**Two-way carrier AGV, 100 kg**

**Who needs it and why**
- Small factories and warehouses that push crates by hand along the same route all day.
- They order from our catalogue. They want a low driverless carrier that takes the load on its back and shuttles both ways along one line without turning round.

**Load and size**
- 100 kg, in crates with a 400 x 300 mm base, set down anywhere on the load surface.
- Load surface no more than 320 mm above the floor.
- At most 1,000 mm long, 550 mm wide and 75 kg empty.

**Performance**
- At least 35 m/min loaded, in both directions; pulls away on a 2% slope.
- One 8-hour shift on a charge, moving 60% of the time and loaded for half of that.
- Stops by itself for an obstacle ahead, in either direction, within 300 mm from full speed with full load.
- Start and stop controls at both ends.
- Holds still when power is cut. A halted vehicle can be pushed away with its load on.

**Site**
- Dry and indoors, IP20.
- Smooth floors with waves of up to 5 mm.
- Follows magnetic floor tape, 30 or 50 mm wide, and reads floor tags at stations.
- 24 V, to share the chargers of our other vehicles.
- ISO 3691-4 where the customer asks for it.

**Service**
- Batteries and drive parts are changed from above, without lifting the vehicle.

**Making it**
- 120 a year, built to order, at a middle price.
- We are a sheet-metal and welding shop with some turning. No press tools at this volume. Our deburring drum takes parts up to 300 mm long.

## Design

**What the limits mean in newtons**

At the limits, 75 kg of vehicle and 100 kg of load weigh 1,717 N. I allow 6.5% for rolling and castor drag, 2% for the slope and 0.3 m/s² for pulling away: 0.085 x 1,717 + 175 x 0.3 = 198 N at the floor.

A crate at the edge of the load surface puts about 70% of its weight, 700 N, on the nearest frame rail.

**Running both ways with one drive**

One driven and steered wheel at an end would suit one direction only. A steering drive unit at each end is symmetrical, but needs four motors. Each unit also needs a bay 280 mm long. Two bays, an 81 mm battery tray and a 190 mm electrical plate take 831 of the 837 mm inside the shell.

I use one drive in the middle. Its two wheels, 340 mm apart, steer by their difference in speed. Four swivel castors on a 600 x 280 mm pattern carry the load. Batteries stand behind the drive and electrics ahead of it.

**Keeping grip over a 5 mm wave**

Wheels fixed to the frame would hang free in a dip, because the castors hold the frame up. So each wheel has its own cradle, which slides 10 mm up and down on two 12 mm chromed posts. A long sleeve guides it; a short one stops it from turning.

Two springs of 1.46 N/mm, compressed by 56 mm, press with 163 N. With about 71 N of drive weight, each wheel bears 234 N, whatever the payload. Half of 198 N needs a grip of 0.42, or 0.48 with the wheel 10 mm down.

Stiffer springs would unload the castors. At an estimated 60 kg empty, 590 − 2 x 234 leaves about 30 N a castor on average, and less at the front, since the batteries are at the rear.

**Gearmotor beside the axle**

Each wheel needs 99 N x 0.0625 m = 6.2 N m. A 24 V, 100 W motor with a 30:1 gearhead gives 0.318 x 30 x 0.8 = 7.6 N m, and 100 rpm on a 125 mm wheel is 39 m/min.

Mounted on the axle line, the 90 mm square gearhead would hang 17.5 mm above the floor, and 7.5 mm with the wheel down. A 1:1 roller chain lets it sit 31 mm higher and 85 mm to one side. Each gearmotor is 157 mm long and crosses the centre line, so one lies ahead of the axle and one behind. The right drive is then the left one turned half round, with the same parts.

The chain also keeps the wheel's load off the gearhead. A 20 mm axle of 42CrMo4 runs in two 6004 bearings in a turned aluminium housing. At the 11.5 N m peak the chain pulls 502 N. Chain, traction and wheel load, simply added, bend the axle's 19.4 mm relief with 51 N m, or 71 MPa. The wheel is an aluminium hub with a polyurethane tread cast on.

**Carrying crates on the frame, not the shell**

The load surface is a 6 mm aluminium hatch, 486 x 520 mm, lying on frame rails with its top at 290 mm. Taken as a strip 300 mm wide over 455 mm, it sees about 35 MPa. The rails and uprights are 20 x 20 x 2 mm steel tube; 700 N in the middle of a 435 mm cross rail gives 105 MPa.

The castors hang under folded 4 mm beams. With an edge load and one castor of a side lifted, the other takes up to (1,717 − 468)/2 + 981 x 93/280 = 950 N. Its rating is 100 kg, or 981 N. If all castors trail to one side on reversing, 1,249 x 30/280 = 134 N more comes on it, which is too much. At 950 N the beam sees 74 N m, or 70 MPa, and 42 MPa of shear from the 30 mm trail: together about 100 MPa. Twin castor wheels roll round each other when the vehicle reverses, where one wide wheel scrubs.

**A skin for 120 a year**

Without press tools, the shell is laser-cut DC01, 1.5 and 2 mm thick, with rolled corners and straight folds. It comes in three layers: a skirt, a band whose ends form the scanner recesses, and a cover. The cover rests on four rubber pads on the frame. Frame and shell layers are welded, then powder coated. Large steel sheets don't fit the drum, so edges that a hand meets are drawn with a 0.2 or 0.3 mm break and brushed by hand. Posts, caps, sleeves and housings are turned.

**Power, stopping and guidance**

Two 12 V, 22 Ah sealed lead batteries give 24 V. That rating is for a 20-hour discharge; at a mean 2.2 A they give about 20 Ah, and 80% of it lasts 7.3 hours.

A laser scanner stands in a recess at each end, above a switching rubber bumper. Scanners, bumpers and red buttons act on a safety relay and two contactors in series. Either contactor cuts the motor drivers and lets the spring brakes close. A switch in the rear recess feeds the brake coils so that the vehicle can be pushed. For a flat battery, a hand pack goes with the vehicle: two 12 V, 1.2 Ah sealed batteries with a spring-return button, a 2 A fuse and a small charger. It plugs into the charging socket, where a fourth contact leads to the brake coils.

A tape sensor, 165 mm long, hangs 20 mm above the floor at each end. The base plate's steel stays 20 mm clear of it, and 30 mm clear of the tag reader.

**Cables that follow the cradles**

Power runs along the left side and signals along the right, in saddles on the uprights. Three cables make a free bow from each cradle to the electrical plate. The cover's wiring ends in three sockets.

**Assembly and service through the hatch**

The frame is welded and coated, then takes bumpers, castors and sensors. The wired electrical plate goes in from above, followed by the two bench-built drives. Skirt, band and cover follow, then batteries, the cover's plugs and the hatch.

Later, six screws open the hatch. A drive lifts out after two screws and three plugs.

**Check against the brief**

- Payload 100 kg: by hand sums the hatch (35 of 193 MPa), rails (105 of 235) and castor beams (100 of 235) hold; to be tested as a whole. The base plate's 47.5 mm strips beside the drive bay are the place to watch, and their stress is still to be worked out. The castors have only 3% in hand when one lifts, and none when the others trail sideways; they must be rated for at least 1,084 N.
- Load surface: met, 290 of 320 mm. The main switch stands 22 mm above it, outside the hatch. The end decks are thin sheet and must carry no load.
- Length and width: met, 874 x 500 mm over the bumpers, of 1,000 x 550.
- Mass: estimated at 60 to 67 kg; to be weighed.
- Speed: met, 39 m/min at rated motor speed, against 35.
- 2% slope: met on torque, 7.6 against 6.2 N m; the grip of 0.42 to 0.48 that it needs is to be tested. Peak torque would need a grip of 0.79, so the drivers must ramp it.
- Shift of 8 hours: missed by the sum, at 7.3 hours; the mean current is still to be tested. The batteries must give at least 22 Ah at 2.2 A, plus what safety scanners draw beyond the present 2 W each and a reserve for ageing. The 81 mm tray can't grow, as the base plate's openings for drive and castors lie 87 mm apart; stronger or taller batteries of the same footprint have to be found, within the 8 kg that the mass estimate leaves.
- Stop within 300 mm: to be tested. From 0.65 m/s I expect 100 mm of travel before the brakes act and 130 mm of braking at 1.6 m/s², which needs a grip of up to 0.6, or 0.7 with the wheels 10 mm down.
- ISO 3691-4: missed as equipped. The compact scanner isn't a certified safety type, and the thin bumper is a last resort at creeping speed. People can be hit, so every vehicle needs a certified safety scanner at each end, which costs more. Even small ones measure about 80 mm or more each way, so the recess, 60 mm deep and 80 mm high, must become deeper and higher; the length limit leaves 126 mm for that. The flush red buttons must also give way to emergency stops with a mushroom head on yellow, and a lamp or sounder must warn of movement.
- Controls at both ends: met, a green and a red button at each.
- Holding: met, by the spring brakes. On the 2% slope each holds 17 N x 0.0625 m / 30 = 0.035 N m, a ninth of its motor's torque. But the release switch stays on until turned back, and the vehicle can then roll away: it needs a spring return or an alarm.
- Pushing with the load on: to be tested. The switch frees the brakes while the battery has charge, but the push must also turn both gearheads backward. With a flat battery, the brake levers are under the hatch, so the load would have to come off; the hand pack frees the brakes from outside instead. The two coils draw 2 x 0.3 = 0.6 A, and at that current the pack gives about 0.75 Ah, enough for 1.2 hours. Its plug opens the interlock and its button springs back, so the vehicle can't drive or park with its brakes held open by the pack. The pack must be kept charged, and the switch turned back first, or the pack feeds the flat battery too.
- Floor waves of 5 mm: met by the drive, with 10 mm each way. The castors are fixed to a stiff frame, so one may lift.
- IP20, dry: to be tested with the vehicle standing on the floor, since the underside is open.
- Tape, tags and 24 V: met for 24 V; that the sensors read both tape widths at 20 mm, and the reader its tags at 22 mm, their makers must confirm. A shared charger must suit lead batteries, stay below the 7.5 A fuse and have a plug for this socket, with the brakes' way left empty; whether ours do isn't shown.
- Service from above: met for batteries and drives. Castors are unbolted from below.
- Price: not costed.

The model that follows doesn't have the safety scanners or stronger batteries yet, nor the hand pack, stronger castors, emergency stops, warning signal or safer release switch. All hold up its release, above all the first two: the scanners because people could be hurt, the batteries because the brief asks for a full shift.

design.py (build123d, millimetres) builds the pieces and their assembly, and ends with product, the parts list, where each made piece names the folder of its shop programs. Its other words: bodies: what moves as one, the first standing still; joins: how the copies of a body hold; joints: a tree, each at 0 in the pose drawn; holds_by: the pair that keeps a setting, or hand, or load; flexible: thin and springy; stops: copies that meet at the end of a range; couples: gears, screws, belts and cables; rolls: how it runs on the floor; springs: their two ends; cables: drawn only; order: each copy with the way it comes from, and how far; show: about six seconds of the product at work; along: threaded on before the wire is fixed; carries: the load of its use; yearly: how many are made in a year; spec: the ratings, loads, sizes and flows of such a product; drives: what moves each axis; tools: tool points with their payload. Part 1 of 4:

FILE: design.py
"""Single-drive, two-way carrier AGV for 100 kg. The front, with the touch screen, is at -y; left is +x."""
import math

from build123d import *


# ---------------------------------------------------------------- shell
LENGTH, WIDTH, CORNER = 840, 500, 80
TOP = 290  # deck above the floor
CLEAR = 22  # ground clearance
LEDGE_Z, WAIST_Z, BROW_Z = 120, 150, 200  # top of the skirt; lower edge of the cover along the sides, and at the ends
KINK_Y, RECESS_Y = 280, 360  # where the cover's edge starts to rise; back of the scanner recess
NOTCH_Y, NOTCH_Z = 305, 47  # the skirt's notch over each bumper
SKIN, STOUT = 1.5, 2  # the shell's two sheets
EDGE_BREAK, OPEN_RIM = 0.3, 200  # large sheets have their edges broken: the outline, and each opening with a rim longer than this
BAND_BREAK = 0.2  # less on the band's sides, which run out in points
ARC_X, ARC_Y = WIDTH / 2 - CORNER, LENGTH / 2 - CORNER
SEAM = 2  # between band and cover, over the lap strip: the cover rests on the frame alone
BAND_HALF, SOFFIT_R = 245.5, 77.5  # half width of a band end, and corner of its top flange
LEDGE_Y, FOOT_Y = 335, 336  # inner edges of the ledge and of the band's foot
WAY_W, WAY_X, WAY_Y, WAY_HOLE = 50, 13, 347.5, 16  # behind each scanner: a gap in the foot, and two grommets in the ledge
LAP_L, LAP_OVER = 540, 8  # strip behind the band that keeps cover and skirt flush
ANGLE_L, ANGLE_W, ANGLE_H = 380, 22, 26  # angle under each end deck
ANGLE_STUD_X, ANGLE_STUD_IN, ANGLE_SLOT = 105, 11, (8.5, 6.5)  # its slots set it against the frame
ANGLE_PLAY = 3  # the front angle lies on its cross rail, and the rear one stands off
APRON_W, APRON_BEND, APRON_BACK, APRON_H = 100, 30, 14, 76  # the angle's joggled apron leads it over the rail, and carries the cover's sockets
APRON_SOCKET_X, APRON_SOCKET_DOWN = 30, 60
COVER_SCREW_X, COVER_SPACER_D, COVER_SPACER_HOLE, COVER_SPACER_L = 150, 10, 12, (20, 25)  # front and rear; each floats 1 in its cross rail
COVER_PAD_Y, COVER_PAD_D = 285, 12
HATCH_W, HATCH_L, HATCH_GAP = 486, 520, 1
HATCH_T = 6
HATCH_SCREW_X, HATCH_SCREW_Y, MIDDLE_SCREW_Y = 227.5, 250, 222

# ---------------------------------------------------------------- controls
STOP_X, START_X, BUTTON_Y, DIAL_Y = -160, 148, 367, -300  # gauge and main switch stand in line with the buttons
PANEL_HOLE, KEY_NOTCH_W, KEY_NOTCH_R = 22.3, 3.2, 12.95  # IEC 60947-5-1 panel hole
BEZEL_D, BEZEL_H, BEZEL_MOUTH = 29.5, 11, (24, 3)
CAP_D, CAP_DOME = 21, 1.2
BUTTON_TRAVEL, BUTTON_DEPTH, BUTTON_TERMINALS = 4, 52, (10, 26)
SWITCH_PLATE, KNOB_D, KNOB_H, GRIP_L, GRIP_W = 48, 29, 22, 34, 8
SWITCH_DEPTH = 46
WINDOW_W, WINDOW_L, SCREEN_Y = 120, 68, -340
DISPLAY_W, DISPLAY_L, DISPLAY_SINK = 104, 56, 4
SCREEN_W, SCREEN_L, SCREEN_DEPTH, SCREEN_EAR_T, SCREEN_STUDS, SCREEN_PORT = 136, 86, 28, 3, (154, 56), (-34, -25)
GAUGE_W, GAUGE_L, GAUGE_H, GAUGE_GLASS = 56, 31, 2.5, (39, 13)
GAUGE_BODY, GAUGE_DEPTH = (51, 26), 20
PUCK_D, PUCK_TOP_D, PUCK_H, PUCK_Y = 52, 33, 15, 342
PUCK_FOOT_H, PUCK_SEAM, PUCK_RIM = 3, 0.6, 1.5
PUCK_STUD_D, PUCK_STUD_L = 12, 14
SCANNER_W, SCANNER_BASE_H, SCANNER_HEAD_D = 50, 34, 44
SCANNER_H, SCANNER_SCREWS, SCANNER_PORT_Z, SCANNER_PORT_D, SCANNER_PORT_L = 76, 32, 18, 10, 6
SOCKET_X, SOCKET_Z = 130, 142  # charging socket in the rear recess
SOCKET_D, SOCKET_L, SOCKET_BACK, SOCKET_PLAY, CONTACT_PITCH = 20, 13, 10, 0.4, 10  # M20 x 1, as are the cover's three
PLUG_D, PLUG_GRIP, PLUG_END = 24, 7, 45
RELEASE_X, RELEASE_Z, RELEASE_TURN = 75, 160, 90  # brake release switch beside it

# ---------------------------------------------------------------- bumpers
BUMPER_H, BUMPER_OUT, BUMPER_ROUND, BUMPER_R, BUMPER_END_Y = 24, 17, 8, 90, 306
BUMPER_Z = CLEAR + BUMPER_H / 2
CARRIER_X, CARRIER_R = WIDTH / 2 - BUMPER_OUT, BUMPER_R - BUMPER_OUT
RAIL_DEPTH, RAIL_WALL, RAIL_MOUTH = 6.5, 1.6, 16  # C-rail that the rubber clips into
RAIL_SCREW_PITCH, RAIL_SCREW_Y = 130, 325

# ---------------------------------------------------------------- frame
PLATE, LUG_T = 3, 8
TUBE, TUBE_WALL, TUBE_R = 20, 2, 3
BASE_Z = CLEAR + PLATE  # top of the base plate
BASE_HALF, BASE_LIP = WIDTH / 2 - SKIN - 1, 20  # the lips stiffen the narrow strips beside the drive
FRAME_Z = TOP - HATCH_T  # top of the rails
RAIL_Z = FRAME_Z - TUBE / 2
FRAME_IN = HATCH_SCREW_X - TUBE / 2
CROSS_Y = HATCH_L / 2 + HATCH_GAP - TUBE / 2
UPRIGHT_L = FRAME_Z - TUBE - BASE_Z
MID_UPRIGHT_Y, END_UPRIGHT_Y = 120, 290
BAY_W, BAY_L, BAY_R = 400, 280, 40  # opening for the drive
TRAY_WINDOW = (150, 45)  # under each battery
CASTOR_X, CASTOR_Y, CASTOR_ROOM = 140, 300, 73  # a castor sweeps 70
CASTOR_H, CASTOR_D, CASTOR_TRAIL = 100, 75, 30
CASTOR_W, CASTOR_TWIN = 18, 30  # twin wheels roll round each other when the vehicle reverses, where one wide wheel scrubs
CASTOR_PLATE, CASTOR_HOLES, CASTOR_T = (90, 64), (72, 45), 2.5
BEAM_T, BEAM_W, BEAM_LIP, BEAM_WINDOW = 4, 86, 24, (170, 50)
BEAM_Z = CASTOR_H + BEAM_T
HATCH_LUG_W, HATCH_LUG_L, BRIDGE_LUG_W, BRIDGE_LUG_L = 32, 34, 24, 23
HATCH_LUG_REACH, BRIDGE_LUG_REACH = CROSS_Y - TUBE / 2 - MIDDLE_SCREW_Y, 12.5  # from the weld to the hole
SIDE_RAIL_L = 2 * END_UPRIGHT_Y + TUBE
RIVET_NUT_D, RIVET_NUT_HEAD, RIVET_NUT_L = 9, 11, 14  # M6, countersunk
FUSE_NUT_D, FUSE_NUT_HEAD, FUSE_NUT_T, FUSE_NUT_L = 6, 9, 1, 10  # M4 rivet nut, flat head
SADDLE_Z, SADDLE_HOLE, SADDLE_OUT, SADDLE_H = 228, 5, 8.5, 38
POST_D, POST_L, POST_TAP, POST_DRILL = 12, LEDGE_Z - STOUT - BASE_Z, 12, 16
SHELL_POST_X, SHELL_POST_Y = 218, 347

# ---------------------------------------------------------------- drive
TRACK, WHEEL_D, WHEEL_W, TREAD, CROWN = 340, 125, 40, 6, 1
AXLE_Z = WHEEL_D / 2
TRAVEL = 10  # each wheel has a cradle of its own, which slides this far up and down on two posts
GUIDE_X, GUIDE_Y = 185, 90  # the posts stand where the wheel's load and the gearmotor's weight nearly balance
CRADLE_T, CHEEK_X, CRADLE_Z = 6, 96, 144  # plate; inner face of a cheek; underside of the top
CRADLE_IN, CRADLE_OUT, CRADLE_L, WHEEL_NOTCH = 88, 204, 220, (122, 142)
CHEEK_FRONT, CHEEK_BACK, CHEEK_LOW, CHEEK_TOE, CHEEK_HEEL = 137, 98, 40, 22, 5
CHEEK_WINDOW, CHEEK_WINDOW_AT = (32, 56), (64, 40)
TAB_Y, TAB_L, TAB_H, TAB_PLAY = 50, 24, 4, 0.5
SLEEVE_D, SLEEVE_HEAD_D, SLEEVE_UP = 20, 23, 40
SLEEVE_L, STEADY_L = 134, 49  # the long sleeve guides, its lower bush at the axle's height; the short one only stops the cradle from turning
SLEEVE_Z = CRADLE_Z + CRADLE_T + SLEEVE_UP  # top of a sleeve
WEB_L, WEB_H, WEB_HOLE, WEB_SNIPE = GUIDE_X - SLEEVE_D / 2 - CHEEK_X - CRADLE_T, 82, 40, 8
BUSH_BORE, BUSH_D, BUSH_PRESS, BUSH_L, BUSH_FLANGE, BUSH_T = 12, 14, 0.05, 12, 20, 1  # sold oversize for an H7 bore
SPRING_D, SPRING_WIRE, SPRING_COILS, SPRING_FITTED, SPRING_FREE = 29, 2.2, 8.5, 75, 131  # 1.46 N/mm, 82 N as fitted
SPRING_Z = CRADLE_Z + CRADLE_T + SPRING_FITTED  # underside of a spring cap's flange
BUMP_T, BUMP_D, BUMP_GRIP = 4, 21, 0.6
BUMP_Z = SLEEVE_Z + BUSH_T + TRAVEL + BUMP_T  # top of the upper bump washers
SPRING_CAP_D, SPRING_CAP_T, SPIGOT_D, SPIGOT_L, SPIGOT_SEAT = 32, 4, 22, SPRING_Z - BUMP_Z, 3
BRIDGE_T, BRIDGE_Z = LUG_T, BASE_Z + LUG_T  # a bridge lies on two lugs, outboard of its wheel, and carries the posts
BRIDGE_IN, BRIDGE_OUT, BRIDGE_L, BRIDGE_NOTCH = 172, 214, 264, (196, 136)
BRIDGE_SCREW_X, BRIDGE_SCREW_HOLE = FRAME_IN - BRIDGE_LUG_REACH, 7.5
GUIDE_D = BUSH_BORE - 0.06  # 12 f7 with its chrome
GUIDE_Z = BRIDGE_Z + BRIDGE_T
GUIDE_L, GUIDE_TAP, GUIDE_DRILL = BUMP_Z + SPIGOT_SEAT - GUIDE_Z, 12, 16  # M6 in both ends
END_TAP, END_DRILL = 16, 20  # M8 in the end of an axle
CHAIN_PITCH, CHAIN_LINKS, TEETH, ROLLER_D = 9.525, 34, 15, 6.35  # ISO 606 06B-1
SPROCKET_T, SPROCKET_L, SPROCKET_OD, SPROCKET_HUB, SET_SCREW_Z = 5.3, 25, 49.7, 34, 12.5
PITCH_R = CHAIN_PITCH / 2 / math.sin(math.pi / TEETH)
CENTRES, CHAIN_RISE = (CHAIN_LINKS - TEETH) / 2 * CHAIN_PITCH, 20  # axle to gearmotor, and the slope of that line
MOTOR_Y, MOTOR_UP = -CENTRES * math.cos(math.radians(CHAIN_RISE)), CENTRES * math.sin(math.radians(CHAIN_RISE))
GUARD_W, GUARD_L, GUARD_DEPTH, GUARD_RIM, GUARD_HOLE = 64, 157, 44, 35, 38  # the rim stops short of the screw heads on the cheek
GUARD_MID, GUARD_FOOT_AT, GUARD_FOOT_W, GUARD_FOOT_L, GUARD_SCREW_PITCH, GUARD_SCREW_OUT = 46, 25, 50, 22, 30, 14
GEARHEAD_W, GEARHEAD_L, MOTOR_L, BRAKE_L, BRAKE_D = 90, 58, 57, 42, 76
GEARHEAD_CIRCLE, GEARHEAD_PILOT, SHAFT_D, SHAFT_L = 104, 40, 15, 42
SLACKEN, TENSION = 1, 4  # the gearmotor's slots take up 2.3% of the chain
JACK_AT, JACK_L = (-14, 52), 45  # the lug of the screw that pushes the gearmotor along them, from the axle
PLUG_BOX, PLUG_BOX_AT, PLUG_PITCH = (24, 34, 12), (15, -86), 16  # the motor's two sockets
BRAKE_PORT = (-12, BRAKE_D / 2 + 8, -GEARHEAD_L - MOTOR_L - BRAKE_L / 2)  # and the brake's
BEARING_BORE, BEARING_D, BEARING_W, BEARING_RING = 20, 42, 12, 27  # 6004
HOUSING_D, HOUSING_L, HOUSING_FLANGE, HOUSING_FLANGE_T, HOUSING_CIRCLE = 54, 52, 76, 10, 62
PILOT_D, PILOT_PLAY, PILOT_L, LIP_D, LIP_T = 48, 0.04, 5, 37, 3
SPACER_L, SPACER_D, SPACER_BORE = 15, 26, BEARING_BORE + 0.1  # between the outer bearing's inner ring and the sprocket
BORE_CLIP, BORE_GROOVE = 1.75, (44.5, 1.85)  # DIN 472 42
SHAFT_CLIP, SHAFT_GROOVE = 1.2, (19, 1.3)  # DIN 471 20
CLIP_PLAY, END_PLAY = 0.1, 0.2  # of the axle's circlip, and of the outer rings between lip and circlip
LIP_X, COLLAR_D, COLLAR_L = CHEEK_X + PILOT_L - LIP_T, 25, 24  # each bearing is pressed against the collar from its own end of the axle
JOURNAL_L = 2 * BEARING_W + COLLAR_L
JOURNAL_D, SEAT_D, AXLE_TAIL, RELIEF = BEARING_BORE + 0.01, BEARING_BORE - 0.02, 5, (19.4, 2)  # k6 under the bearings, g6 under the wheel
SPROCKET_X = LIP_X + SPACER_L
CHAIN_X = SPROCKET_X + SPROCKET_L - SPROCKET_T / 2
HUB_X, HUB_L, HUB_RECESS_D = SPROCKET_X + SPROCKET_L, 32, 100
HUB_BOSS_D = SPROCKET_HUB  # the chain runs over it: ISO 606 allows 35.4
SEAT_L = SPACER_L + SPROCKET_L + HUB_L - 1  # ends short of the hub's face, so that the cap clamps
WHEEL_CAP_D, WHEEL_CAP_T = 32, 4
KEY_W, KEY_SINK, KEY_TOP = 6, 3.5, 12.8  # DIN 6885 for a 20 shaft
AXLE_KEY_L, AXLE_KEY_X = 20, (SPROCKET_X + SPROCKET_L / 2, HUB_X + HUB_L / 2)
MOTOR_KEY_W, MOTOR_KEY_SINK, MOTOR_KEY_TOP = 5, 3, 9.8  # DIN 6885 for a 15 shaft

# ---------------------------------------------------------------- supply and electrics
BATTERY_L, BATTERY_W, BATTERY_H, BATTERY_X, BATTERY_Y = 181, 76, 167, 112, 181.5
POLE_X, POLE_Y, POLE_D, POLE_H = 76, 24, 14, 3
EYE_W, EYE_T, EYE_REACH, EYE_TUBE = 8.5, 1.7, 15.75, 4.8  # ring terminal
TRAY_W, TRAY_L, TRAY_H, TRAY_HOLE, PAD_T = 412, 81, 25, 16, 2
BATTERY_Z = BASE_Z + SKIN + PAD_T
BAR_L, BAR_W, BAR_DIP_W, BAR_DIP, BAR_ROD_L = 220, 28, 42, 21, 165
FUSE_X, FUSE_SCREWS, FUSE_BODY = 90, 62, (48, 16, 18)
PANEL_W, PANEL_L, PANEL_Y = 412, 190, -237
PANEL_Z = BASE_Z + POST_L + PLATE  # top of the electrical plate
PANEL_POST_X, PANEL_POST_Y, PANEL_BOSS_Y = 197, -152, -319
BOSS_L = PANEL_Z - PLATE - BEAM_Z
DIN_Y, DIN_L, DIN_W, DIN_H, DIN_SCREW_PITCH = -189, 390, 35, 7.5, 170  # EN 60715 top-hat rail; all its terminals lie under the hatch
DIN_UNITS = {  # width, depth, height, height of the terminal shoulders, terminals on each shoulder
    "Safety relay": (67.5, 90, 91, 50, 6),
    "Converter": (52.5, 90, 55, 32, 3),
    "Battery guard": (18, 90, 62, 40, 2),
    "Control fuse": (18, 80, 62, 40, 1),
    "Brake terminals": (24, 44, 36, 30, 3),
    "Precharge resistor": (18, 44, 36, 30, 1),
    "Contactor": (45, 77, 75, 48, 5),
    "Plus block": (36, 76, 46, 30, 2),
    "Minus block": (36, 76, 46, 30, 3),
}
DIN_ROW = {"Safety relay-1": -150, "Converter-1": -89, "Battery guard-1": -53, "Control fuse-1": -34, "Brake terminals-1": -12, "Precharge resistor-1": 10,
           "Contactor-2": 43, "Contactor-1": 89, "Plus block-1": 131, "Minus block-1": 168}
DRIVER_X, DRIVER_Y, DRIVER_W, DRIVER_L, DRIVER_H, DRIVER_HOLES = {"left": 130, "right": 24}, -283, 100, 76, 32, (90, 50)
DRIVER_PORTS = {"phases": (-10, 20), "halls": (12, 20), "bus": (-26, -24), "plus": (10, -24), "minus": (26, -24)}
BOARD_X, BOARD_Y, BOARD_W, BOARD_L, BOARD_R, BOARD_T, BOARD_HOLES, BOARD_LIFT = -112, -285, 88, 150, 3, 1.6, (78, 140), 7
BOARD_PROPS = [(-39, 0), (29, 8.5)]  # two more screws take the push of the plugs
BOARD_PLUG_PITCH, BOARD_PLUG_X, BOARD_PLUG_H = 17, 38, 7
BOARD_PLUGS = {  # which long edge, and the place along it
    "left driver": (1, 3), "right driver": (1, 2), "supply": (1, 1), "rear deck": (1, -0.5), "reader": (1, -2), "front tape": (1, -3),
    "safety": (-1, 2), "front deck": (-1, -1.5), "rear tape": (-1, -3),
}
TAPE_Y, TAPE_L, TAPE_W, TAPE_H, TAPE_Z, TAPE_SCREWS = 370, 165, 30, 24, 20, 110
TAPE_CLEAR, READER_CLEAR = 20, 30  # the base plate's steel keeps this far from a tape sensor, and from the tag reader
BRACKET_Y, BRACKET_W, BRACKET_SPAN, BRACKET_L, BRACKET_SCREWS, BRACKET_SLOT, BRACKET_TONGUE = 390, 24, 214, 264, 244, 10, 140
BRACKET_H = TAPE_Z + TAPE_H - BASE_Z
READER_Y, READER_PLATE, READER_PLATE_T, READER_PLATE_BACK = -262, (110, 128), 10, 26  # the reader hangs between the front castors
READER_PLATE_SCREWS, READER_STUD_BACK = 80, 76
READER_W, READER_L, READER_H, READER_SCREWS, READER_PORT_X = 70, 56, 22, 86, -WAY_X
READER_SINK = BASE_Z + READER_PLATE_T - CLEAR  # its face is level with the base plate's underside

# ---------------------------------------------------------------- screws
FREE = {3: 3.4, 4: 4.5, 5: 5.5, 6: 6.6, 8: 9}  # clearance holes
THREAD_PITCH = {3: 0.5, 4: 0.7, 5: 0.8, 6: 1, 8: 1.25}
CAP_HEADS = {4: (7, 3), 5: (8.5, 4)}  # head and key
FLANGE_HEADS = {5: (8, 5.4, 11.8), 6: (10, 6.6, 14.2), 8: (13, 8.1, 18)}  # DIN 6921: flats, height, flange
SUNK_HEAD, SUNK_HOLES = 2.24, {6: 7, 8: 10}  # ISO 10642 head, in diameters; holes under the hatch's countersinks
CLINCH = {4: (5.4, 7.9, 2), 5: (6.4, 8.7, 2)}  # hole, body and height of a clinch nut
WELD_NUT = (8, 11, 5)  # DIN 929 M6: hole, flats, height
WASHER, LARGE_WASHER = (4.3, 9, 0.8), (5.3, 15, 1)  # ISO 7089 M4 and ISO 7093 M5: bore, outside, thickness
LOCK_WASHER = (5.6, 8.8, 1.6)  # DIN 7980 M5
EAR_T = 3  # screw flanges of drivers, tag reader and fuse holder
STANDOFF_D, STUD_D = 4.2, 4  # shanks of an M3 clinch standoff and of an M4 clinch stud
LEAD = 0.5  # lead-in chamfers

UP, DOWN = (Align.CENTER, Align.CENTER, Align.MIN), (Align.CENTER, Align.CENTER, Align.MAX)


# ================================================================ sketches that several pieces share
def half_wall():
    """One end, one side and two corners of the body's wall; two of them close the ring."""
    with BuildSketch() as wall:
        RectangleRounded(WIDTH, LENGTH, CORNER)
        RectangleRounded(WIDTH - 2 * SKIN, LENGTH - 2 * SKIN, CORNER - SKIN, mode=Mode.SUBTRACT)
        Polygon((ARC_X, -LENGTH), (ARC_X, 0), (-ARC_X, 0), (-ARC_X, LENGTH), (-WIDTH, LENGTH), (-WIDTH, -LENGTH), align=None, mode=Mode.INTERSECT)
    return wall.sketch


def folded(t, *corners):
    """Section of a sheet of thickness t along a middle line, bent with an inner radius of t."""
    with BuildSketch() as section:
        with BuildLine():
            FilletPolyline(*corners, radius=1.5 * t)
        trace(line_width=t)
    return section.sketch


def channel(t, width, height):
    """Section of a U that stands on its web, by its outside sizes; a negative height hangs it from the web."""
    x, web = (width - t) / 2, math.copysign(t / 2, height)
    return folded(t, (-x, height), (-x, web), (x, web), (x, height))


def cut_edges(sheet, t):
    """Where the cuts through a sheet of thickness t meet its two skins; holes that a screw or a fitting covers are left out."""
    skins = [face for face in sheet.faces() if 2 * face.area > t * sum(edge.length for edge in face.edges())]
    rims = [rim for skin in skins for rim in (skin.outer_wire(), *[opening for opening in skin.inner_wires() if opening.length > OPEN_RIM])]
    edges = [edge for rim in rims for edge in rim.edges()]
    return [edge for edge in edges if edges.count(edge) == 1]  # two skin faces share the start of a bend


def lathe(*corners):
    """Half section of a round piece, as (radius, z)."""
    with BuildSketch(Plane.XZ) as section:
        with BuildLine():
            Polyline(*corners, close=True)
        make_face()
    return section.sketch


def blind_thread(d, z, way, tapped, drilled):
    """Corners of a tapped hole that opens at z and runs along way, from the drill's point to the mouth."""
    core = round(d - THREAD_PITCH[d], 1) / 2
    point = core / math.tan(math.radians(59))
    return [(0, z + way * (drilled + point)), (core, z + way * drilled), (core, z + way * tapped), (d / 2, z + way * tapped), (d / 2, z + way * LEAD), (d / 2 + LEAD, z)]


def box_tube():
    with BuildSketch() as section:
        RectangleRounded(TUBE, TUBE, TUBE_R)
        RectangleRounded(TUBE - 2 * TUBE_WALL, TUBE - 2 * TUBE_WALL, TUBE_R - TUBE_WALL, mode=Mode.SUBTRACT)
    return section.sketch


def panel_hole():
    with BuildSketch() as hole:
        Circle(PANEL_HOLE / 2)
        Rectangle(KEY_NOTCH_W, KEY_NOTCH_R, align=(Align.CENTER, Align.MIN))
    return hole.sketch


def bumper_line():
    """The carrier's outer face, from the right side round the front to the left."""
    with BuildLine() as line:
        FilletPolyline((-CARRIER_X, -BUMPER_END_Y), (-CARRIER_X, -LENGTH / 2), (CARRIER_X, -LENGTH / 2), (CARRIER_X, -BUMPER_END_Y), radius=CARRIER_R)
    return line.wire()


def facing(point, normal, across=None):
    """A place whose z axis is the normal."""
    return Plane(point, x_dir=across or ((1, 0, 0) if normal[0] == 0 else (0, 1, 0)), z_dir=normal).location


def grid(width, length, x=0, y=0):
    return [(x + i * width / 2, y + j * length / 2) for j in (-1, 1) for i in (-1, 1)]


def pair(apart, x=0, y=0):
    return [(x - apart / 2, y), (x + apart / 2, y)]


BUMPER_START = Plane((-CARRIER_X, -BUMPER_END_Y, 0), x_dir=(-1, 0, 0), z_dir=(0, 1, 0))  # x outward, y up
RAIL_SCREWS = [((i * RAIL_SCREW_PITCH, -LENGTH / 2, 0), (0, -1, 0)) for i in (-1, 0, 1)] + [((s * CARRIER_X, -RAIL_SCREW_Y, 0), (s, 0, 0)) for s in (-1, 1)]
CASTORS = grid(2 * CASTOR_X, 2 * CASTOR_Y)
GUIDES = [(GUIDE_X, GUIDE_Y), (GUIDE_X, -GUIDE_Y)]  # of the left cradle: the long sleeve, and the short one over the chain
BRIDGE_SCREWS = [(BRIDGE_SCREW_X, -MID_UPRIGHT_Y), (BRIDGE_SCREW_X, MID_UPRIGHT_Y)]
BASE_OPEN_HOLES = {FREE[6]: grid(2 * BRIDGE_SCREW_X, 2 * MID_UPRIGHT_Y), WELD_NUT[0]: [(0, BATTERY_Y)]}  # where a screw holds each bridge lug for welding; the tie rod's nut
HATCH_SCREWS = grid(2 * HATCH_SCREW_X, 2 * HATCH_SCREW_Y)
MIDDLE_SCREWS = [(0, -MIDDLE_SCREW_Y), (0, MIDDLE_SCREW_Y)]
SHELL_POSTS = grid(2 * SHELL_POST_X, 2 * SHELL_POST_Y)
PANEL_POSTS, PANEL_BOSSES = pair(2 * PANEL_POST_X, y=PANEL_POST_Y), pair(2 * PANEL_POST_X, y=PANEL_BOSS_Y)
BRACKET_STUDS = grid(BRACKET_SCREWS, 2 * BRACKET_Y)
READER_STUDS = pair(READER_PLATE_SCREWS, y=READER_Y + READER_STUD_BACK)
ANGLE_STUDS = pair(2 * ANGLE_STUD_X, y=-ANGLE_STUD_IN)
DIN_NUTS = [(i * DIN_SCREW_PITCH, DIN_Y) for i in (-1, 0, 1)]
DRIVER_NUTS = [hole for x in DRIVER_X.values() for hole in grid(*DRIVER_HOLES, x, DRIVER_Y)]
BOARD_SCREWS = grid(*BOARD_HOLES) + BOARD_PROPS
BOARD_POSTS = [(BOARD_X + y, BOARD_Y - x) for x, y in BOARD_SCREWS]  # the board lies across the vehicle
HOUSING_SCREWS = grid(HOUSING_CIRCLE / math.sqrt(2), HOUSING_CIRCLE / math.sqrt(2))
GEARHEAD_SCREWS = grid(GEARHEAD_CIRCLE / math.sqrt(2), GEARHEAD_CIRCLE / math.sqrt(2))
GUARD_SCREWS = pair(GUARD_SCREW_PITCH, GUARD_FOOT_AT, -GUARD_W / 2 - GUARD_SCREW_OUT)  # x along the chain, toward the motor
CHAIN_TURN = 180 - CHAIN_RISE
GUARD_TAPS = [tuple(Vector(at).rotate(Axis.Z, CHAIN_TURN))[:2] for at in GUARD_SCREWS]
STOPS, STARTS = [(STOP_X, -BUTTON_Y), (STOP_X, BUTTON_Y)], [(START_X, -BUTTON_Y), (START_X, BUTTON_Y)]


# ================================================================ shell
def make_skirt_wall(as_cut=False):
    with BuildPart() as wall:
        extrude(half_wall(), amount=LEDGE_Z - CLEAR)
        with Locations((0, NOTCH_Y + CORNER, 0), (0, -NOTCH_Y - CORNER, 0)):  # room for the bumpers
            Box(WIDTH + 2, 2 * CORNER, NOTCH_Z - CLEAR, align=UP, mode=Mode.SUBTRACT)
        if not as_cut:
            chamfer(cut_edges(wall.part, SKIN), EDGE_BREAK)
    return wall.part


def make_ledge():
    """Floor of a scanner recess."""
    with BuildPart() as ledge:
        with BuildSketch():
            RectangleRounded(WIDTH - 2 * SKIN, LENGTH - 2 * SKIN, CORNER - SKIN)
            with Locations((0, -LEDGE_Y)):
                Rectangle(WIDTH, LENGTH, align=(Align.CENTER, Align.MIN), mode=Mode.SUBTRACT)
        extrude(amount=STOUT)
        with Locations(*pair(2 * WAY_X, y=-WAY_Y)):
            Hole(WAY_HOLE / 2)  # for grommets
        with Locations(*SHELL_POSTS[:2]):
            Hole(FREE[6] / 2)  # wide for M5, so that the shell can be set square
    return ledge.part


def make_band_side(as_cut=False):
    """The band along the left side: low in the middle, rising to the recesses and curling into the corners."""
    low, high = WAIST_Z - SEAM - LEDGE_Z, BROW_Z - SEAM - LEDGE_Z
    curl = math.asin((RECESS_Y - ARC_Y) / CORNER)
    x, y = ARC_X + 2 * CORNER * math.cos(curl), ARC_Y + 2 * CORNER * math.sin(curl)
    with BuildPart() as band:
        with BuildSketch():
            RectangleRounded(WIDTH, LENGTH, CORNER)
            RectangleRounded(WIDTH - 2 * STOUT, LENGTH - 2 * STOUT, CORNER - STOUT, mode=Mode.SUBTRACT)
            Polygon((ARC_X, -ARC_Y), (x, -y), (x, y), (ARC_X, ARC_Y), align=None, mode=Mode.INTERSECT)
        extrude(amount=high)
        with BuildSketch(Plane.YZ):
            Polygon((-KINK_Y, low), (KINK_Y, low), (RECESS_Y, high), (-RECESS_Y, high), align=None)
        extrude(amount=WIDTH, mode=Mode.SUBTRACT)
        if not as_cut:
            chamfer(cut_edges(band.part, STOUT), BAND_BREAK)
    return band.part


def make_lap_strip():
    """Lies behind band, cover and skirt"""
    with BuildPart() as strip:
        with BuildSketch():
            RectangleRounded(LAP_L, WAIST_Z - LEDGE_Z + 2 * LAP_OVER, 5)
        extrude(amount=SKIN)
    return strip.part


def band_end(rear, as_cut):
    """Back wall of a recess, with a foot that lies on the ledge and a top flange that closes the cover's brow."""
    wall, high = -RECESS_Y + SKIN / 2, BROW_Z - LEDGE_Z
    flange_root = Plane.XZ.offset(RECESS_Y + SKIN)
    with BuildPart() as flange:  # it follows the cover's corners
        with BuildSketch(Plane.XY.offset(high)):
            RectangleRounded(2 * (ARC_X + SOFFIT_R), 2 * (ARC_Y + SOFFIT_R), SOFFIT_R)
        extrude(amount=SKIN)
        if not as_cut:
            chamfer(cut_edges(flange.part, SKIN), EDGE_BREAK)
        split(bisect_by=flange_root, keep=Keep.TOP)
    with BuildPart() as end:
        extrude(Plane.YZ * folded(SKIN, (-FOOT_Y, SKIN / 2), (wall, SKIN / 2), (wall, high + SKIN / 2), (-ARC_Y - SOFFIT_R, high + SKIN / 2)), amount=BAND_HALF, both=True)
        if not as_cut:
            chamfer(cut_edges(end.part, SKIN), EDGE_BREAK)
        split(bisect_by=flange_root, keep=Keep.BOTTOM)
        add(flange.part)
        with Locations((0, -FOOT_Y, 0)):  # cable way, right through the bend zone
            Box(WAY_W, 2 * (RECESS_Y - FOOT_Y), 2 * SKIN, align=UP, mode=Mode.SUBTRACT)
        with BuildSketch():
            with Locations(*SHELL_POSTS[:2]):
                Circle(FREE[6] / 2)
        extrude(amount=SKIN, mode=Mode.SUBTRACT)
        with BuildSketch(Plane.XZ.offset(RECESS_Y)):  # behind the scanner
            with Locations((0, SCANNER_PORT_Z)):
                Circle(SCANNER_PORT_D / 2 + 0.25)
            with Locations(*pair(SCANNER_SCREWS, y=SCANNER_PORT_Z)):
                Circle(FREE[4] / 2)
            if rear:
                with Locations((-SOCKET_X, SOCKET_Z - LEDGE_Z)):
                    Circle((SOCKET_D + SOCKET_PLAY) / 2)
                with Locations((-RELEASE_X, RELEASE_Z - LEDGE_Z)):
                    add(panel_hole())
        extrude(amount=-SKIN, mode=Mode.SUBTRACT)
    return end.part


def make_band_front(as_cut=False):
    return band_end(rear=False, as_cut=as_cut)


def make_band_rear(as_cut=False):
    return band_end(rear=True, as_cut=as_cut)


def make_cover_wall(as_cut=False):
    rise = BROW_Z - WAIST_Z
    with BuildPart() as wall:
        extrude(half_wall(), amount=TOP - SKIN - WAIST_Z)
        with BuildSketch(Plane.YZ):  # the edge rises to the brow over each recess
            Polygon((KINK_Y, 0), (LENGTH, 0), (LENGTH, rise), (RECESS_Y, rise), align=None)
            mirror(about=Plane.YZ)
        extrude(amount=WIDTH, both=True, mode=Mode.SUBTRACT)
        if not as_cut:
            chamfer(cut_edges(wall.part, SKIN), EDGE_BREAK)
    return wall.part


def make_deck(as_cut=False):
    with BuildPart() as deck:
        with BuildSketch():
            RectangleRounded(WIDTH, LENGTH, CORNER)
            RectangleRounded(HATCH_W + 2 * HATCH_GAP, HATCH_L + 2 * HATCH_GAP, 1 + HATCH_GAP, mode=Mode.SUBTRACT)
            with Locations(*STOPS, *STARTS, (START_X, DIAL_Y)):
                add(panel_hole(), mode=Mode.SUBTRACT)
            with Locations((0, SCREEN_Y)):
                RectangleRounded(WINDOW_W, WINDOW_L, 1, mode=Mode.SUBTRACT)
            with Locations((STOP_X, DIAL_Y)):
                Rectangle(GAUGE_BODY[0] + 0.5, GAUGE_BODY[1] + 0.5, mode=Mode.SUBTRACT)
            with Locations((0, PUCK_Y)):
                Circle(PUCK_STUD_D / 2 + 0.25, mode=Mode.SUBTRACT)
        extrude(amount=SKIN)
        if not as_cut:
            chamfer(cut_edges(deck.part, SKIN), EDGE_BREAK)
    return deck.part


def make_deck_angle():
    """Stiffens an end deck along the hatch, and takes the cover's screws and sockets"""
    web, apron = -SKIN / 2, -SKIN / 2 - APRON_BACK
    with BuildPart() as angle:
        extrude(Plane.YZ * folded(SKIN, (-ANGLE_W, web), (web, web), (web, -ANGLE_H)), amount=ANGLE_L / 2, both=True)
        extrude(Plane.YZ * folded(SKIN, (web, -ANGLE_H), (web, -APRON_BEND), (apron, -APRON_BEND - APRON_BACK), (apron, -APRON_H)), amount=APRON_W / 2, both=True)
        with BuildSketch(Plane.XZ):
            with Locations(*pair(2 * COVER_SCREW_X, y=RAIL_Z - TOP + SKIN)):
                Circle(CLINCH[5][0] / 2)
            with Locations(*pair(2 * APRON_SOCKET_X, y=-APRON_SOCKET_DOWN)):
                Circle((SOCKET_D + SOCKET_PLAY) / 2)
        extrude(amount=APRON_BACK + SKIN, mode=Mode.SUBTRACT)
        with BuildSketch():
            with Locations(*ANGLE_STUDS):
                SlotOverall(*ANGLE_SLOT, rotation=90)
        extrude(amount=-SKIN, mode=Mode.SUBTRACT)
    return angle.part


def make_hatch(as_cut=False):
    with BuildPart() as hatch:
        with BuildSketch():
            RectangleRounded(HATCH_W, HATCH_L, 1)
        extrude(amount=-HATCH_T)
        for d, places in ((6, HATCH_SCREWS), (8, MIDDLE_SCREWS)):
            with Locations(*places):
                CounterSinkHole(SUNK_HOLES[d] / 2, SUNK_HEAD * d / 2, counter_sink_angle=90)
        if not as_cut:
            chamfer(cut_edges(hatch.part, HATCH_T), EDGE_BREAK)
    return hatch.part


def make_bumper_rail():
    """Extruded C-rail, bent round the carrier."""
    with BuildPart() as rail:
        with BuildSketch(BUMPER_START):
            with Locations((RAIL_DEPTH / 2, 0)):
                Rectangle(RAIL_DEPTH, BUMPER_H)
                Rectangle(RAIL_DEPTH - 2 * RAIL_WALL, BUMPER_H - 2 * RAIL_WALL, mode=Mode.SUBTRACT)
            with Locations((RAIL_DEPTH, 0)):
                Rectangle(RAIL_DEPTH, RAIL_MOUTH, mode=Mode.SUBTRACT)
        sweep(path=bumper_line())
        with Locations(*[facing(*screw) for screw in RAIL_SCREWS]):
            Cylinder(FREE[5] / 2, 2 * RAIL_WALL, mode=Mode.SUBTRACT)  # wide for M4, as rail and carrier are both bent
    return rail.part


# ================================================================ frame
def make_base_plate(as_cut=False):
    with BuildPart() as base:
        with BuildSketch():
            RectangleRounded(2 * CARRIER_X, LENGTH, CARRIER_R)
        extrude(amount=PLATE)
        extrude(Plane.XZ * channel(PLATE, 2 * BASE_HALF, BASE_LIP), amount=NOTCH_Y - 1, both=True)
        with BuildSketch():
            RectangleRounded(BAY_W, BAY_L, BAY_R)
            with Locations((0, -CASTOR_Y), (0, CASTOR_Y)):  # one opening for each pair of castors, which the sensors' windows run into
                SlotCenterToCenter(2 * CASTOR_X, 2 * CASTOR_ROOM)
            with Locations((0, -TAPE_Y), (0, TAPE_Y)):
                RectangleRounded(TAPE_L + 2 * TAPE_CLEAR, TAPE_W + 2 * TAPE_CLEAR, 10)
            with Locations((0, READER_Y)):
                RectangleRounded(READER_W + 2 * READER_CLEAR, READER_L + 2 * READER_CLEAR, 15)
            with Locations(*pair(2 * BATTERY_X, y=BATTERY_Y)):
                RectangleRounded(*TRAY_WINDOW, 15)
        extrude(amount=PLATE, mode=Mode.SUBTRACT)
        with Locations(*SHELL_POSTS, *PANEL_POSTS):
            Hole(FREE[5] / 2)
        with Locations(*BRACKET_STUDS, *READER_STUDS):
            Hole(STUD_D / 2)
        if not as_cut:
            chamfer(cut_edges(base.part, PLATE), EDGE_BREAK)
            for d, places in BASE_OPEN_HOLES.items():  # these stay open from below, and are countersunk there
                with Locations(*level(0, places, FLIP)):
                    CounterSinkHole(d / 2, d / 2 + EDGE_BREAK, counter_sink_angle=90)
    return base.part


def make_upright():
    with BuildPart() as upright:
        extrude(box_tube(), amount=UPRIGHT_L)
        with Locations(facing((TUBE / 2, 0, SADDLE_Z - BASE_Z), (1, 0, 0))):  # vents the tube, and takes a cable saddle
            Cylinder(SADDLE_HOLE / 2, TUBE / 2, mode=Mode.SUBTRACT)
    return upright.part


def make_side_rail():
    with BuildPart() as rail:
        extrude(Plane.XZ * box_tube(), amount=SIDE_RAIL_L / 2, both=True)
        with Locations((0, -HATCH_SCREW_Y, TUBE / 2), (0, HATCH_SCREW_Y, TUBE / 2)):
            CounterSinkHole(RIVET_NUT_D / 2, RIVET_NUT_HEAD / 2, depth=TUBE / 2, counter_sink_angle=90)
    return rail.part


def make_cross_rail():
    with BuildPart() as rail:
        extrude(Plane.YZ * box_tube(), amount=FRAME_IN, both=True)
        with BuildSketch(Plane.XZ):  # for the spacers on the cover's screws
            with Locations(*pair(2 * COVER_SCREW_X)):
                Circle(COVER_SPACER_HOLE / 2)
        extrude(amount=TUBE, both=True, mode=Mode.SUBTRACT)
        with BuildSketch(Plane.XZ):  # the inner wall takes the fuse holder's nuts
            with Locations(*pair(FUSE_SCREWS, x=FUSE_X)):
                Circle(FUSE_NUT_D / 2)
        extrude(amount=TUBE, mode=Mode.SUBTRACT)
    return rail.part


def make_castor_beam(as_cut=False):
    """A raised seat for two castors: two lips stiffen it, and two legs stand on the base plate."""
    with BuildPart() as beam:
        extrude(Plane.YZ * channel(BEAM_T, BEAM_W, -BEAM_LIP), amount=FRAME_IN - 3 * BEAM_T, both=True)
        extrude(Plane.XZ * channel(BEAM_T, 2 * FRAME_IN, BASE_Z - BEAM_Z), amount=BEAM_W / 2 - 3 * BEAM_T, both=True)
        with BuildSketch():
            RectangleRounded(*BEAM_WINDOW, 15)
        extrude(amount=-BEAM_T, mode=Mode.SUBTRACT)
        with Locations(*grid(*CASTOR_HOLES, CASTOR_X), *grid(*CASTOR_HOLES, -CASTOR_X)):
            Hole(WELD_NUT[0] / 2)
        with Locations(*[(x, y + CASTOR_Y) for x, y in PANEL_BOSSES]):  # a screw holds each boss here for welding
            Hole(FREE[5] / 2)
        if not as_cut:
            chamfer(cut_edges(beam.part, BEAM_T), EDGE_BREAK)
    return beam.part


def make_plate_boss():
    """Welded on the front beam, under the electrical plate; M5 through."""
    r = POST_D / 2
    with BuildPart() as boss:
        revolve(lathe((5 / 2, 0), (r, 0), (r, BOSS_L - LEAD), (r - LEAD, BOSS_L), (5 / 2 + LEAD, BOSS_L), (5 / 2, BOSS_L - LEAD)), Axis.Z)
    return boss.part


def make_bumper_carrier():
    with BuildPart() as carrier:
        with BuildSketch(BUMPER_START):
            with Locations((0, BUMPER_H / 2)):
                Rectangle(PLATE, BUMPER_H - PLATE, align=Align.MAX)
        sweep(path=bumper_line())
        with Locations(*[facing(*screw) for screw in RAIL_SCREWS]):
            Cylinder(CLINCH[4][0] / 2, 2 * PLATE, mode=Mode.SUBTRACT)
    return carrier.part


def lug(width, length, reach, thread):
    """A tapped tab that is welded on along y = 0; its hole lies reach from there."""
    with BuildPart() as tab:
        with BuildSketch() as outline:
            Rectangle(width, length, align=(Align.CENTER, Align.MIN))
            fillet(outline.vertices().group_by(Axis.Y)[-1], 6)
        extrude(amount=-LUG_T)
        with Locations((0, reach)):
            Hole(thread / 2)
    return tab.part


def make_hatch_lug():
    return lug(HATCH_LUG_W, HATCH_LUG_L, HATCH_LUG_REACH, 8)


def make_bridge_lug():
    return lug(BRIDGE_LUG_W, BRIDGE_LUG_L, BRIDGE_LUG_REACH, 6)


def make_post():
    """Carries the shell or the electrical plate; M5 in both ends."""
    r = POST_D / 2
    with BuildPart() as post:
        revolve(lathe(*blind_thread(5, 0, 1, POST_TAP, POST_DRILL), (r - LEAD, 0), (r, LEAD), (r, POST_L - LEAD), (r - LEAD, POST_L),
                      *blind_thread(5, POST_L, -1, POST_TAP, POST_DRILL)[::-1]), Axis.Z)
    return post.part


# ================================================================ drive
def make_bridge():
    """Spans the left wheel's two lugs, and carries its two posts."""
    with BuildPart() as bridge:
        with BuildSketch():
            with Locations(((BRIDGE_IN + BRIDGE_OUT) / 2, 0)):
                RectangleRounded(BRIDGE_OUT - BRIDGE_IN, BRIDGE_L, 6)
            RectangleRounded(2 * BRIDGE_NOTCH[0], BRIDGE_NOTCH[1], 8, mode=Mode.SUBTRACT)
        extrude(amount=BRIDGE_T)
        with Locations(*GUIDES):  # the posts find their places in the sleeves before their screws are tightened
            Hole(FREE[6] / 2)
        with Locations(*BRIDGE_SCREWS):  # wide for M6, so that the wheel can be set straight
            Hole(BRIDGE_SCREW_HOLE / 2)
    return bridge.part


def make_guide_post():
    """Stands on the bridge, and carries a spring cap; M6 in both ends."""
    r = GUIDE_D / 2
    with BuildPart() as post:
        revolve(lathe(*blind_thread(6, 0, 1, GUIDE_TAP, GUIDE_DRILL), (r - LEAD, 0), (r, LEAD), (r, GUIDE_L - LEAD), (r - LEAD, GUIDE_L),
                      *blind_thread(6, GUIDE_L, -1, GUIDE_TAP, GUIDE_DRILL)[::-1]), Axis.Z)
    return post.part


def make_spring_cap():
    """z = 0 is the spring's seat. The spigot centres the spring, sits on the post's end, and backs a bump washer."""
    hole, seat, spigot, flange, floor = FREE[6] / 2, BUSH_BORE / 2, SPIGOT_D / 2, SPRING_CAP_D / 2, SPIGOT_SEAT - SPIGOT_L
    with BuildPart() as cap:
        revolve(lathe((hole, floor), (seat, floor), (seat, LEAD - SPIGOT_L), (seat + LEAD, -SPIGOT_L), (spigot - 1, -SPIGOT_L), (spigot, 1 - SPIGOT_L), (spigot, 0),
                      (flange, 0), (flange, SPRING_CAP_T - LEAD), (flange - LEAD, SPRING_CAP_T), (hole, SPRING_CAP_T)), Axis.Z)
    return cap.part


def make_bump_washer():
    with BuildPart() as washer:
        Cylinder(BUMP_D / 2, BUMP_T, align=DOWN)
        Hole((GUIDE_D - BUMP_GRIP) / 2)
    return washer.part


def make_spring():
    with BuildPart() as spring:
        Cylinder(SPRING_D / 2, SPRING_FITTED, align=UP)
        Hole(SPRING_D / 2 - SPRING_WIRE)
    return spring.part


def make_cradle_top():
    """Its two arms reach past the wheel to the sleeves."""
    with BuildPart() as top:
        with BuildSketch():
            with Locations(((CRADLE_IN + CRADLE_OUT) / 2, 0)):
                RectangleRounded(CRADLE_OUT - CRADLE_IN, CRADLE_L, 12)
            with Locations((CRADLE_OUT, 0)):
                RectangleRounded(2 * (CRADLE_OUT - WHEEL_NOTCH[0]), WHEEL_NOTCH[1], 25, mode=Mode.SUBTRACT)
            with Locations(*[(CHEEK_X + CRADLE_T / 2, y) for y in (-TAB_Y, TAB_Y)]):  # slots for the cheek's tabs
                Rectangle(CRADLE_T + TAB_PLAY, TAB_L + TAB_PLAY, mode=Mode.SUBTRACT)
        extrude(amount=CRADLE_T)
        with Locations(*GUIDES):
            Hole((SLEEVE_D + TAB_PLAY) / 2)
    return top.part


def make_cradle_web():
    """Braces the long sleeve against cheek and top; the snipe clears their weld."""
    with BuildPart() as web:
        with BuildSketch():
            Polygon((0, -WEB_H), (WEB_L, -WEB_H), (WEB_L, 0), (WEB_SNIPE, 0), (0, -WEB_SNIPE), align=None)
            with Locations((WEB_L / 2, -WEB_H / 2)):
                Circle(WEB_HOLE / 2, mode=Mode.SUBTRACT)
        extrude(amount=PLATE)
    return web.part


def make_cradle_cheek():
    """Carries one axle, at its origin, and one gearmotor, in slots that tension the chain."""
    top = CRADLE_Z - AXLE_Z
    with BuildPart() as cheek:
        with BuildSketch() as outline:
            Polygon((-CHEEK_FRONT, top), (-CHEEK_FRONT, -CHEEK_TOE), (-CHEEK_LOW, -CHEEK_LOW), (CHEEK_LOW, -CHEEK_LOW), (CHEEK_BACK, -CHEEK_HEEL), (CHEEK_BACK, top), align=None)
            fillet(outline.vertices().sort_by(Axis.Y)[:3], 15)
            with Locations(*pair(2 * TAB_Y, y=top)):
                Rectangle(TAB_L, 2 * TAB_H)
            with Locations(CHEEK_WINDOW_AT):
                RectangleRounded(*CHEEK_WINDOW, 10, mode=Mode.SUBTRACT)
            with Locations((MOTOR_Y + (SLACKEN - TENSION) / 2, MOTOR_UP)):
                SlotCenterToCenter(SLACKEN + TENSION, GEARHEAD_PILOT + 1, mode=Mode.SUBTRACT)
                with Locations(*GEARHEAD_SCREWS):
                    SlotCenterToCenter(SLACKEN + TENSION, FREE[8], mode=Mode.SUBTRACT)
        extrude(amount=CRADLE_T)
        with Locations(Plane.XY.rotated((180, 0, 0))):
            CounterSinkHole(PILOT_D / 2, PILOT_D / 2 + LEAD, counter_sink_angle=90)  # H7, with a lead-in on the housing's side
        with Locations(*HOUSING_SCREWS):
            Hole(FREE[6] / 2)
        with Locations(*GUARD_TAPS):
            Hole(5 / 2)
    return cheek.part


def make_chain_guard():
    """A pan over chain and sprockets, with its floor at z = 0 toward the wheel; one rim runs on to a foot on the cheek."""
    rim, foot = (STOUT - GUARD_W) / 2, STOUT / 2 - GUARD_DEPTH
    with BuildPart() as guard:
        extrude(Plane.YZ.offset(GUARD_MID) * channel(STOUT, GUARD_W, -GUARD_RIM), amount=GUARD_L / 2 - 3 * STOUT, both=True)
        extrude(Plane.XZ.shift_origin((GUARD_MID, 0, 0)) * channel(STOUT, GUARD_L, -GUARD_RIM), amount=GUARD_W / 2 - 3 * STOUT, both=True)
        extrude(Plane.YZ.offset(GUARD_FOOT_AT) * folded(STOUT, (rim, -GUARD_RIM), (rim, foot), (-GUARD_W / 2 - GUARD_FOOT_L, foot)), amount=GUARD_FOOT_W / 2, both=True)
        Hole(GUARD_HOLE / 2)
        with Locations(*GUARD_SCREWS):
            Hole(FREE[5] / 2)
    return guard.part


def sleeve(length):
    """Welded into the cradle's top, with its head above, where it centres the spring; H7 for the bushes."""
    bore, head, shank = BUSH_D / 2, SLEEVE_HEAD_D / 2, SLEEVE_D / 2
    with BuildPart() as tube:
        revolve(lathe((bore, -BUSH_T), (bore + BUSH_T, 0), (head - 1, 0), (head, -1), (head, -SLEEVE_UP), (shank, -SLEEVE_UP), (shank, LEAD - length),
                      (shank - LEAD, -length), (bore + BUSH_T, -length), (bore, BUSH_T - length)), Axis.Z)
    return tube.part


def make_guide_sleeve():
    return sleeve(SLEEVE_L)


def make_steady_sleeve():
    return sleeve(STEADY_L)

def make_bearing_housing():
    """z = 0 is the flange's seat on the cheek. One H7 bore takes both 6004 bearings, between a lip and a circlip."""
    bore, pilot, flange, body = BEARING_D / 2, (PILOT_D - PILOT_PLAY) / 2, HOUSING_FLANGE / 2, HOUSING_D / 2
    lip = PILOT_L - LIP_T
    groove = lip - JOURNAL_L - END_PLAY
    with BuildPart() as housing:
        revolve(lathe((LIP_D / 2, lip), (LIP_D / 2, PILOT_L), (pilot - LEAD, PILOT_L), (pilot, PILOT_L - LEAD), (pilot, 0), (flange - LEAD, 0), (flange, -LEAD),
                      (flange, LEAD - HOUSING_FLANGE_T), (flange - LEAD, -HOUSING_FLANGE_T), (body, -HOUSING_FLANGE_T), (body, LEAD - HOUSING_L), (body - LEAD, -HOUSING_L),
                      (bore + 1, -HOUSING_L), (bore, 1 - HOUSING_L), (bore, groove - BORE_GROOVE[1]), (BORE_GROOVE[0] / 2, groove - BORE_GROOVE[1]),
                      (BORE_GROOVE[0] / 2, groove), (bore, groove), (bore, lip)), Axis.Z)
        with Locations(*HOUSING_SCREWS):
            Cylinder(6 / 2, HOUSING_FLANGE_T, align=DOWN, mode=Mode.SUBTRACT)
    return housing.part


def make_bearing_spacer():
    with BuildPart() as spacer:
        Cylinder(SPACER_D / 2, SPACER_L, align=UP)
        chamfer(spacer.edges().filter_by(GeomType.CIRCLE), LEAD)
        Hole(SPACER_BORE / 2)
    return spacer.part


def make_axle():
    """z = 0 is the outer bearing's face toward the wheel; spacer, sprocket and wheel sit on the +z end, which that bearing slides over."""
    journal, seat, collar, relief, groove = JOURNAL_D / 2, SEAT_D / 2, COLLAR_D / 2, RELIEF[0] / 2, SHAFT_GROOVE[0] / 2
    tail, clip, far, near = -JOURNAL_L - AXLE_TAIL, -JOURNAL_L - CLIP_PLAY, -BEARING_W - COLLAR_L, -BEARING_W
    with BuildPart() as axle:
        revolve(lathe((0, tail), (journal - 1, tail), (journal, tail + 1), (journal, clip - SHAFT_GROOVE[1]), (groove, clip - SHAFT_GROOVE[1]), (groove, clip), (journal, clip),
                      (journal, far - RELIEF[1]), (relief, far - RELIEF[1]), (relief, far), (collar, far), (collar, near), (relief, near), (relief, near + RELIEF[1]),
                      (journal, near + RELIEF[1]), (journal, 0), (relief, 0), (relief, RELIEF[1]), (seat, RELIEF[1]), (seat, SEAT_L - 1), (seat - 1, SEAT_L),
                      *blind_thread(8, SEAT_L, -1, END_TAP, END_DRILL)[::-1]), Axis.Z)
        with BuildSketch(Plane.YZ.offset(BEARING_BORE / 2 - KEY_SINK)):
            with Locations(*[(0, x - LIP_X) for x in AXLE_KEY_X]):
                SlotOverall(AXLE_KEY_L, KEY_W, rotation=90)
        extrude(amount=KEY_W, mode=Mode.SUBTRACT)
    return axle.part


def make_wheel_hub():
    """z = 0 is the wheel's middle plane, +z its outer side."""
    bore, boss, rim, recess, half = BEARING_BORE / 2, HUB_BOSS_D / 2, WHEEL_D / 2 - TREAD, HUB_RECESS_D / 2, WHEEL_W / 2
    back = HUB_X - TRACK / 2
    floor = back + HUB_L
    with BuildPart() as hub:
        revolve(lathe((bore, back + LEAD), (bore + LEAD, back), (boss - LEAD, back), (boss, back + LEAD), (boss, -half), (rim, -half), (rim, half),
                      (recess + 1, half), (recess, half - 1), (recess, floor), (bore, floor)), Axis.Z)
        with Locations((KEY_TOP / 2, 0, 0)):
            Box(KEY_TOP, KEY_W, 2 * WHEEL_W, mode=Mode.SUBTRACT)
    return hub.part


def make_tyre():
    """Polyurethane, 90 Shore A, bonded to the hub; the crown eases turning on the spot."""
    r, half = WHEEL_D / 2, WHEEL_W / 2
    with BuildPart() as tyre:
        with BuildSketch(Plane.XZ) as section:
            with BuildLine():
                Polyline((r - CROWN, half), (r - TREAD, half), (r - TREAD, -half), (r - CROWN, -half))
                ThreePointArc((r - CROWN, -half), (r, 0), (r - CROWN, half))
            make_face()
            fillet(section.vertices().group_by(Axis.X)[-1], 2.5)
        revolve(axis=Axis.Z)
    return tyre.part


def make_wheel_cap():
    with BuildPart() as cap:
        Cylinder(WHEEL_CAP_D / 2, WHEEL_CAP_T, align=UP)
        chamfer(cap.edges().sort_by(Axis.Z)[-1], 1)
        Hole(FREE[8] / 2)
    return cap.part


# ================================================================ supply and electrics
def make_battery_tray():
    """Spot welded to the base plate, which it stiffens behind the drive's opening."""
    with BuildPart() as tray:
        extrude(Plane.YZ * channel(SKIN, TRAY_L, TRAY_H), amount=TRAY_W / 2 - 3 * SKIN, both=True)
        extrude(Plane.XZ * channel(SKIN, TRAY_W, TRAY_H), amount=TRAY_L / 2 - 3 * SKIN, both=True)
        Hole(TRAY_HOLE / 2)  # clears the tie rod's nut
    return tray.part


def make_battery_pad():
    with BuildPart() as pad:
        with BuildSketch():
            RectangleRounded(BATTERY_L - 6, BATTERY_W - 4, 4)
        extrude(amount=PAD_T)
    return pad.part


def make_battery_bar():
    """Its wings press the batteries down, and its dip keeps them apart."""
    x, wing, dip = (BAR_DIP_W - PLATE) / 2, PLATE / 2, PLATE / 2 - BAR_DIP
    with BuildPart() as bar:
        extrude(Plane.XZ * folded(PLATE, (-BAR_L / 2, wing), (-x, wing), (-x, dip), (x, dip), (x, wing), (BAR_L / 2, wing)), amount=BAR_W / 2, both=True)
        Hole(FREE[6] / 2)
    return bar.part


def make_electrical_plate():
    """Aluminium, as the motor drivers' heat sink."""
    with BuildPart() as plate:
        with BuildSketch():
            with Locations((0, PANEL_Y)):
                RectangleRounded(PANEL_W, PANEL_L, 6)
        extrude(amount=-PLATE)
        with Locations(*PANEL_POSTS, *PANEL_BOSSES):  # wide for M5, as the bosses are welded
            Hole(FREE[6] / 2)
        with Locations(*DIN_NUTS, *DRIVER_NUTS):
            Hole(CLINCH[4][0] / 2)
        with Locations(*BOARD_POSTS):
            Hole(STANDOFF_D / 2)
    return plate.part


def make_controller_board():
    with BuildPart() as board:
        with BuildSketch():
            RectangleRounded(BOARD_W, BOARD_L, BOARD_R)
        extrude(amount=BOARD_T)
        with Locations(*BOARD_SCREWS):
            Hole(3.2 / 2)
    return board.part


def make_sensor_bracket():
    """A non-magnetic hat, whose tongue holds the tape sensor out over the opening; its slots centre the sensor."""
    x, foot, crown, reach = (BRACKET_SPAN + STOUT) / 2, STOUT / 2, BRACKET_H + STOUT / 2, BRACKET_Y - TAPE_Y
    with BuildPart() as bracket:
        extrude(Plane.XZ * folded(STOUT, (-BRACKET_L / 2, foot), (-x, foot), (-x, crown), (x, crown), (x, foot), (BRACKET_L / 2, foot)), amount=BRACKET_W / 2, both=True)
        with BuildSketch(Plane.XY.offset(BRACKET_H)):
            with Locations((0, reach)):
                RectangleRounded(BRACKET_TONGUE, TAPE_W, 3)
        extrude(amount=STOUT)
        with BuildSketch():
            with Locations(*pair(TAPE_SCREWS, y=reach)):
                SlotOverall(BRACKET_SLOT, FREE[4])
            with Locations((0, reach)):
                SlotOverall(BRACKET_SLOT + 8, 12)  # for the sensor's plug
            with Locations(*pair(BRACKET_SCREWS)):
                Circle(FREE[5] / 2)
        extrude(amount=2 * TAPE_H, mode=Mode.SUBTRACT)
    return bracket.part


def make_reader_plate():
    """A plastic frame that the tag reader hangs through."""
    with BuildPart() as plate:
        with BuildSketch():
            with Locations((0, READER_PLATE_BACK)):
                RectangleRounded(*READER_PLATE, 6)
            RectangleRounded(READER_W + 1, READER_L + 1, 6, mode=Mode.SUBTRACT)
        extrude(amount=READER_PLATE_T)
        with Locations(*pair(READER_PLATE_SCREWS, y=READER_STUD_BACK)):
            Hole(FREE[4] / 2)
        with Locations(*pair(READER_SCREWS)):
            Hole(4 / 2)
    return plate.part


# ================================================================ bought: on the outside
def keyed_barrel():
    """Section of an M22 barrel with its key."""
    with BuildSketch() as section:
        Circle(22 / 2)
        Rectangle(KEY_NOTCH_W - 0.2, KEY_NOTCH_R - 0.7, align=(Align.CENTER, Align.MIN))
    return section.sketch


def make_button_barrel():
    with BuildPart() as barrel:
        Cylinder(BEZEL_D / 2, BEZEL_H, align=UP)
        chamfer(barrel.edges().sort_by(Axis.Z)[-1], 1)
        extrude(keyed_barrel(), amount=-SKIN + 0.2)
        Cylinder(22 / 2, 18, align=DOWN)
        with Locations((0, 0, 1)):
            Cylinder(CAP_D / 2 + 0.15, BEZEL_H, align=UP, mode=Mode.SUBTRACT)
        with Locations((0, 0, BEZEL_H)):  # an open ring round the cap
            Cylinder(BEZEL_MOUTH[0] / 2, BEZEL_MOUTH[1], align=DOWN, mode=Mode.SUBTRACT)
    return barrel.part


def make_button_cap():
    r, foot, rim = CAP_D / 2, BUTTON_TRAVEL + 1.2, BEZEL_H - CAP_DOME
    with BuildPart() as cap:
        with BuildSketch(Plane.XZ):
            with BuildLine():
                Polyline((r, rim), (r, foot), (0, foot), (0, BEZEL_H))
                TangentArc((0, BEZEL_H), (r, rim), tangent=(1, 0))
            make_face()
        revolve(axis=Axis.Z)
    return cap.part


def make_release_knob():
    """Turns in a button's barrel"""
    with BuildPart() as knob:
        with Locations((0, 0, 1.2)):
            Cylinder(CAP_D / 2, BEZEL_H - 1.2, align=UP)
        with BuildSketch(Plane.XY.offset(BEZEL_H)):
            SlotOverall(CAP_D - 1, GRIP_W, rotation=90)
        extrude(amount=14)
    return knob.part


def make_ring_nut():
    with BuildPart() as nut:
        with BuildSketch(Plane.XY.offset(-SKIN)):
            Circle(14)
            with PolarLocations(14, 12):
                Circle(1, mode=Mode.SUBTRACT)
            Circle(22 / 2, mode=Mode.SUBTRACT)
        extrude(amount=-5)
    return nut.part
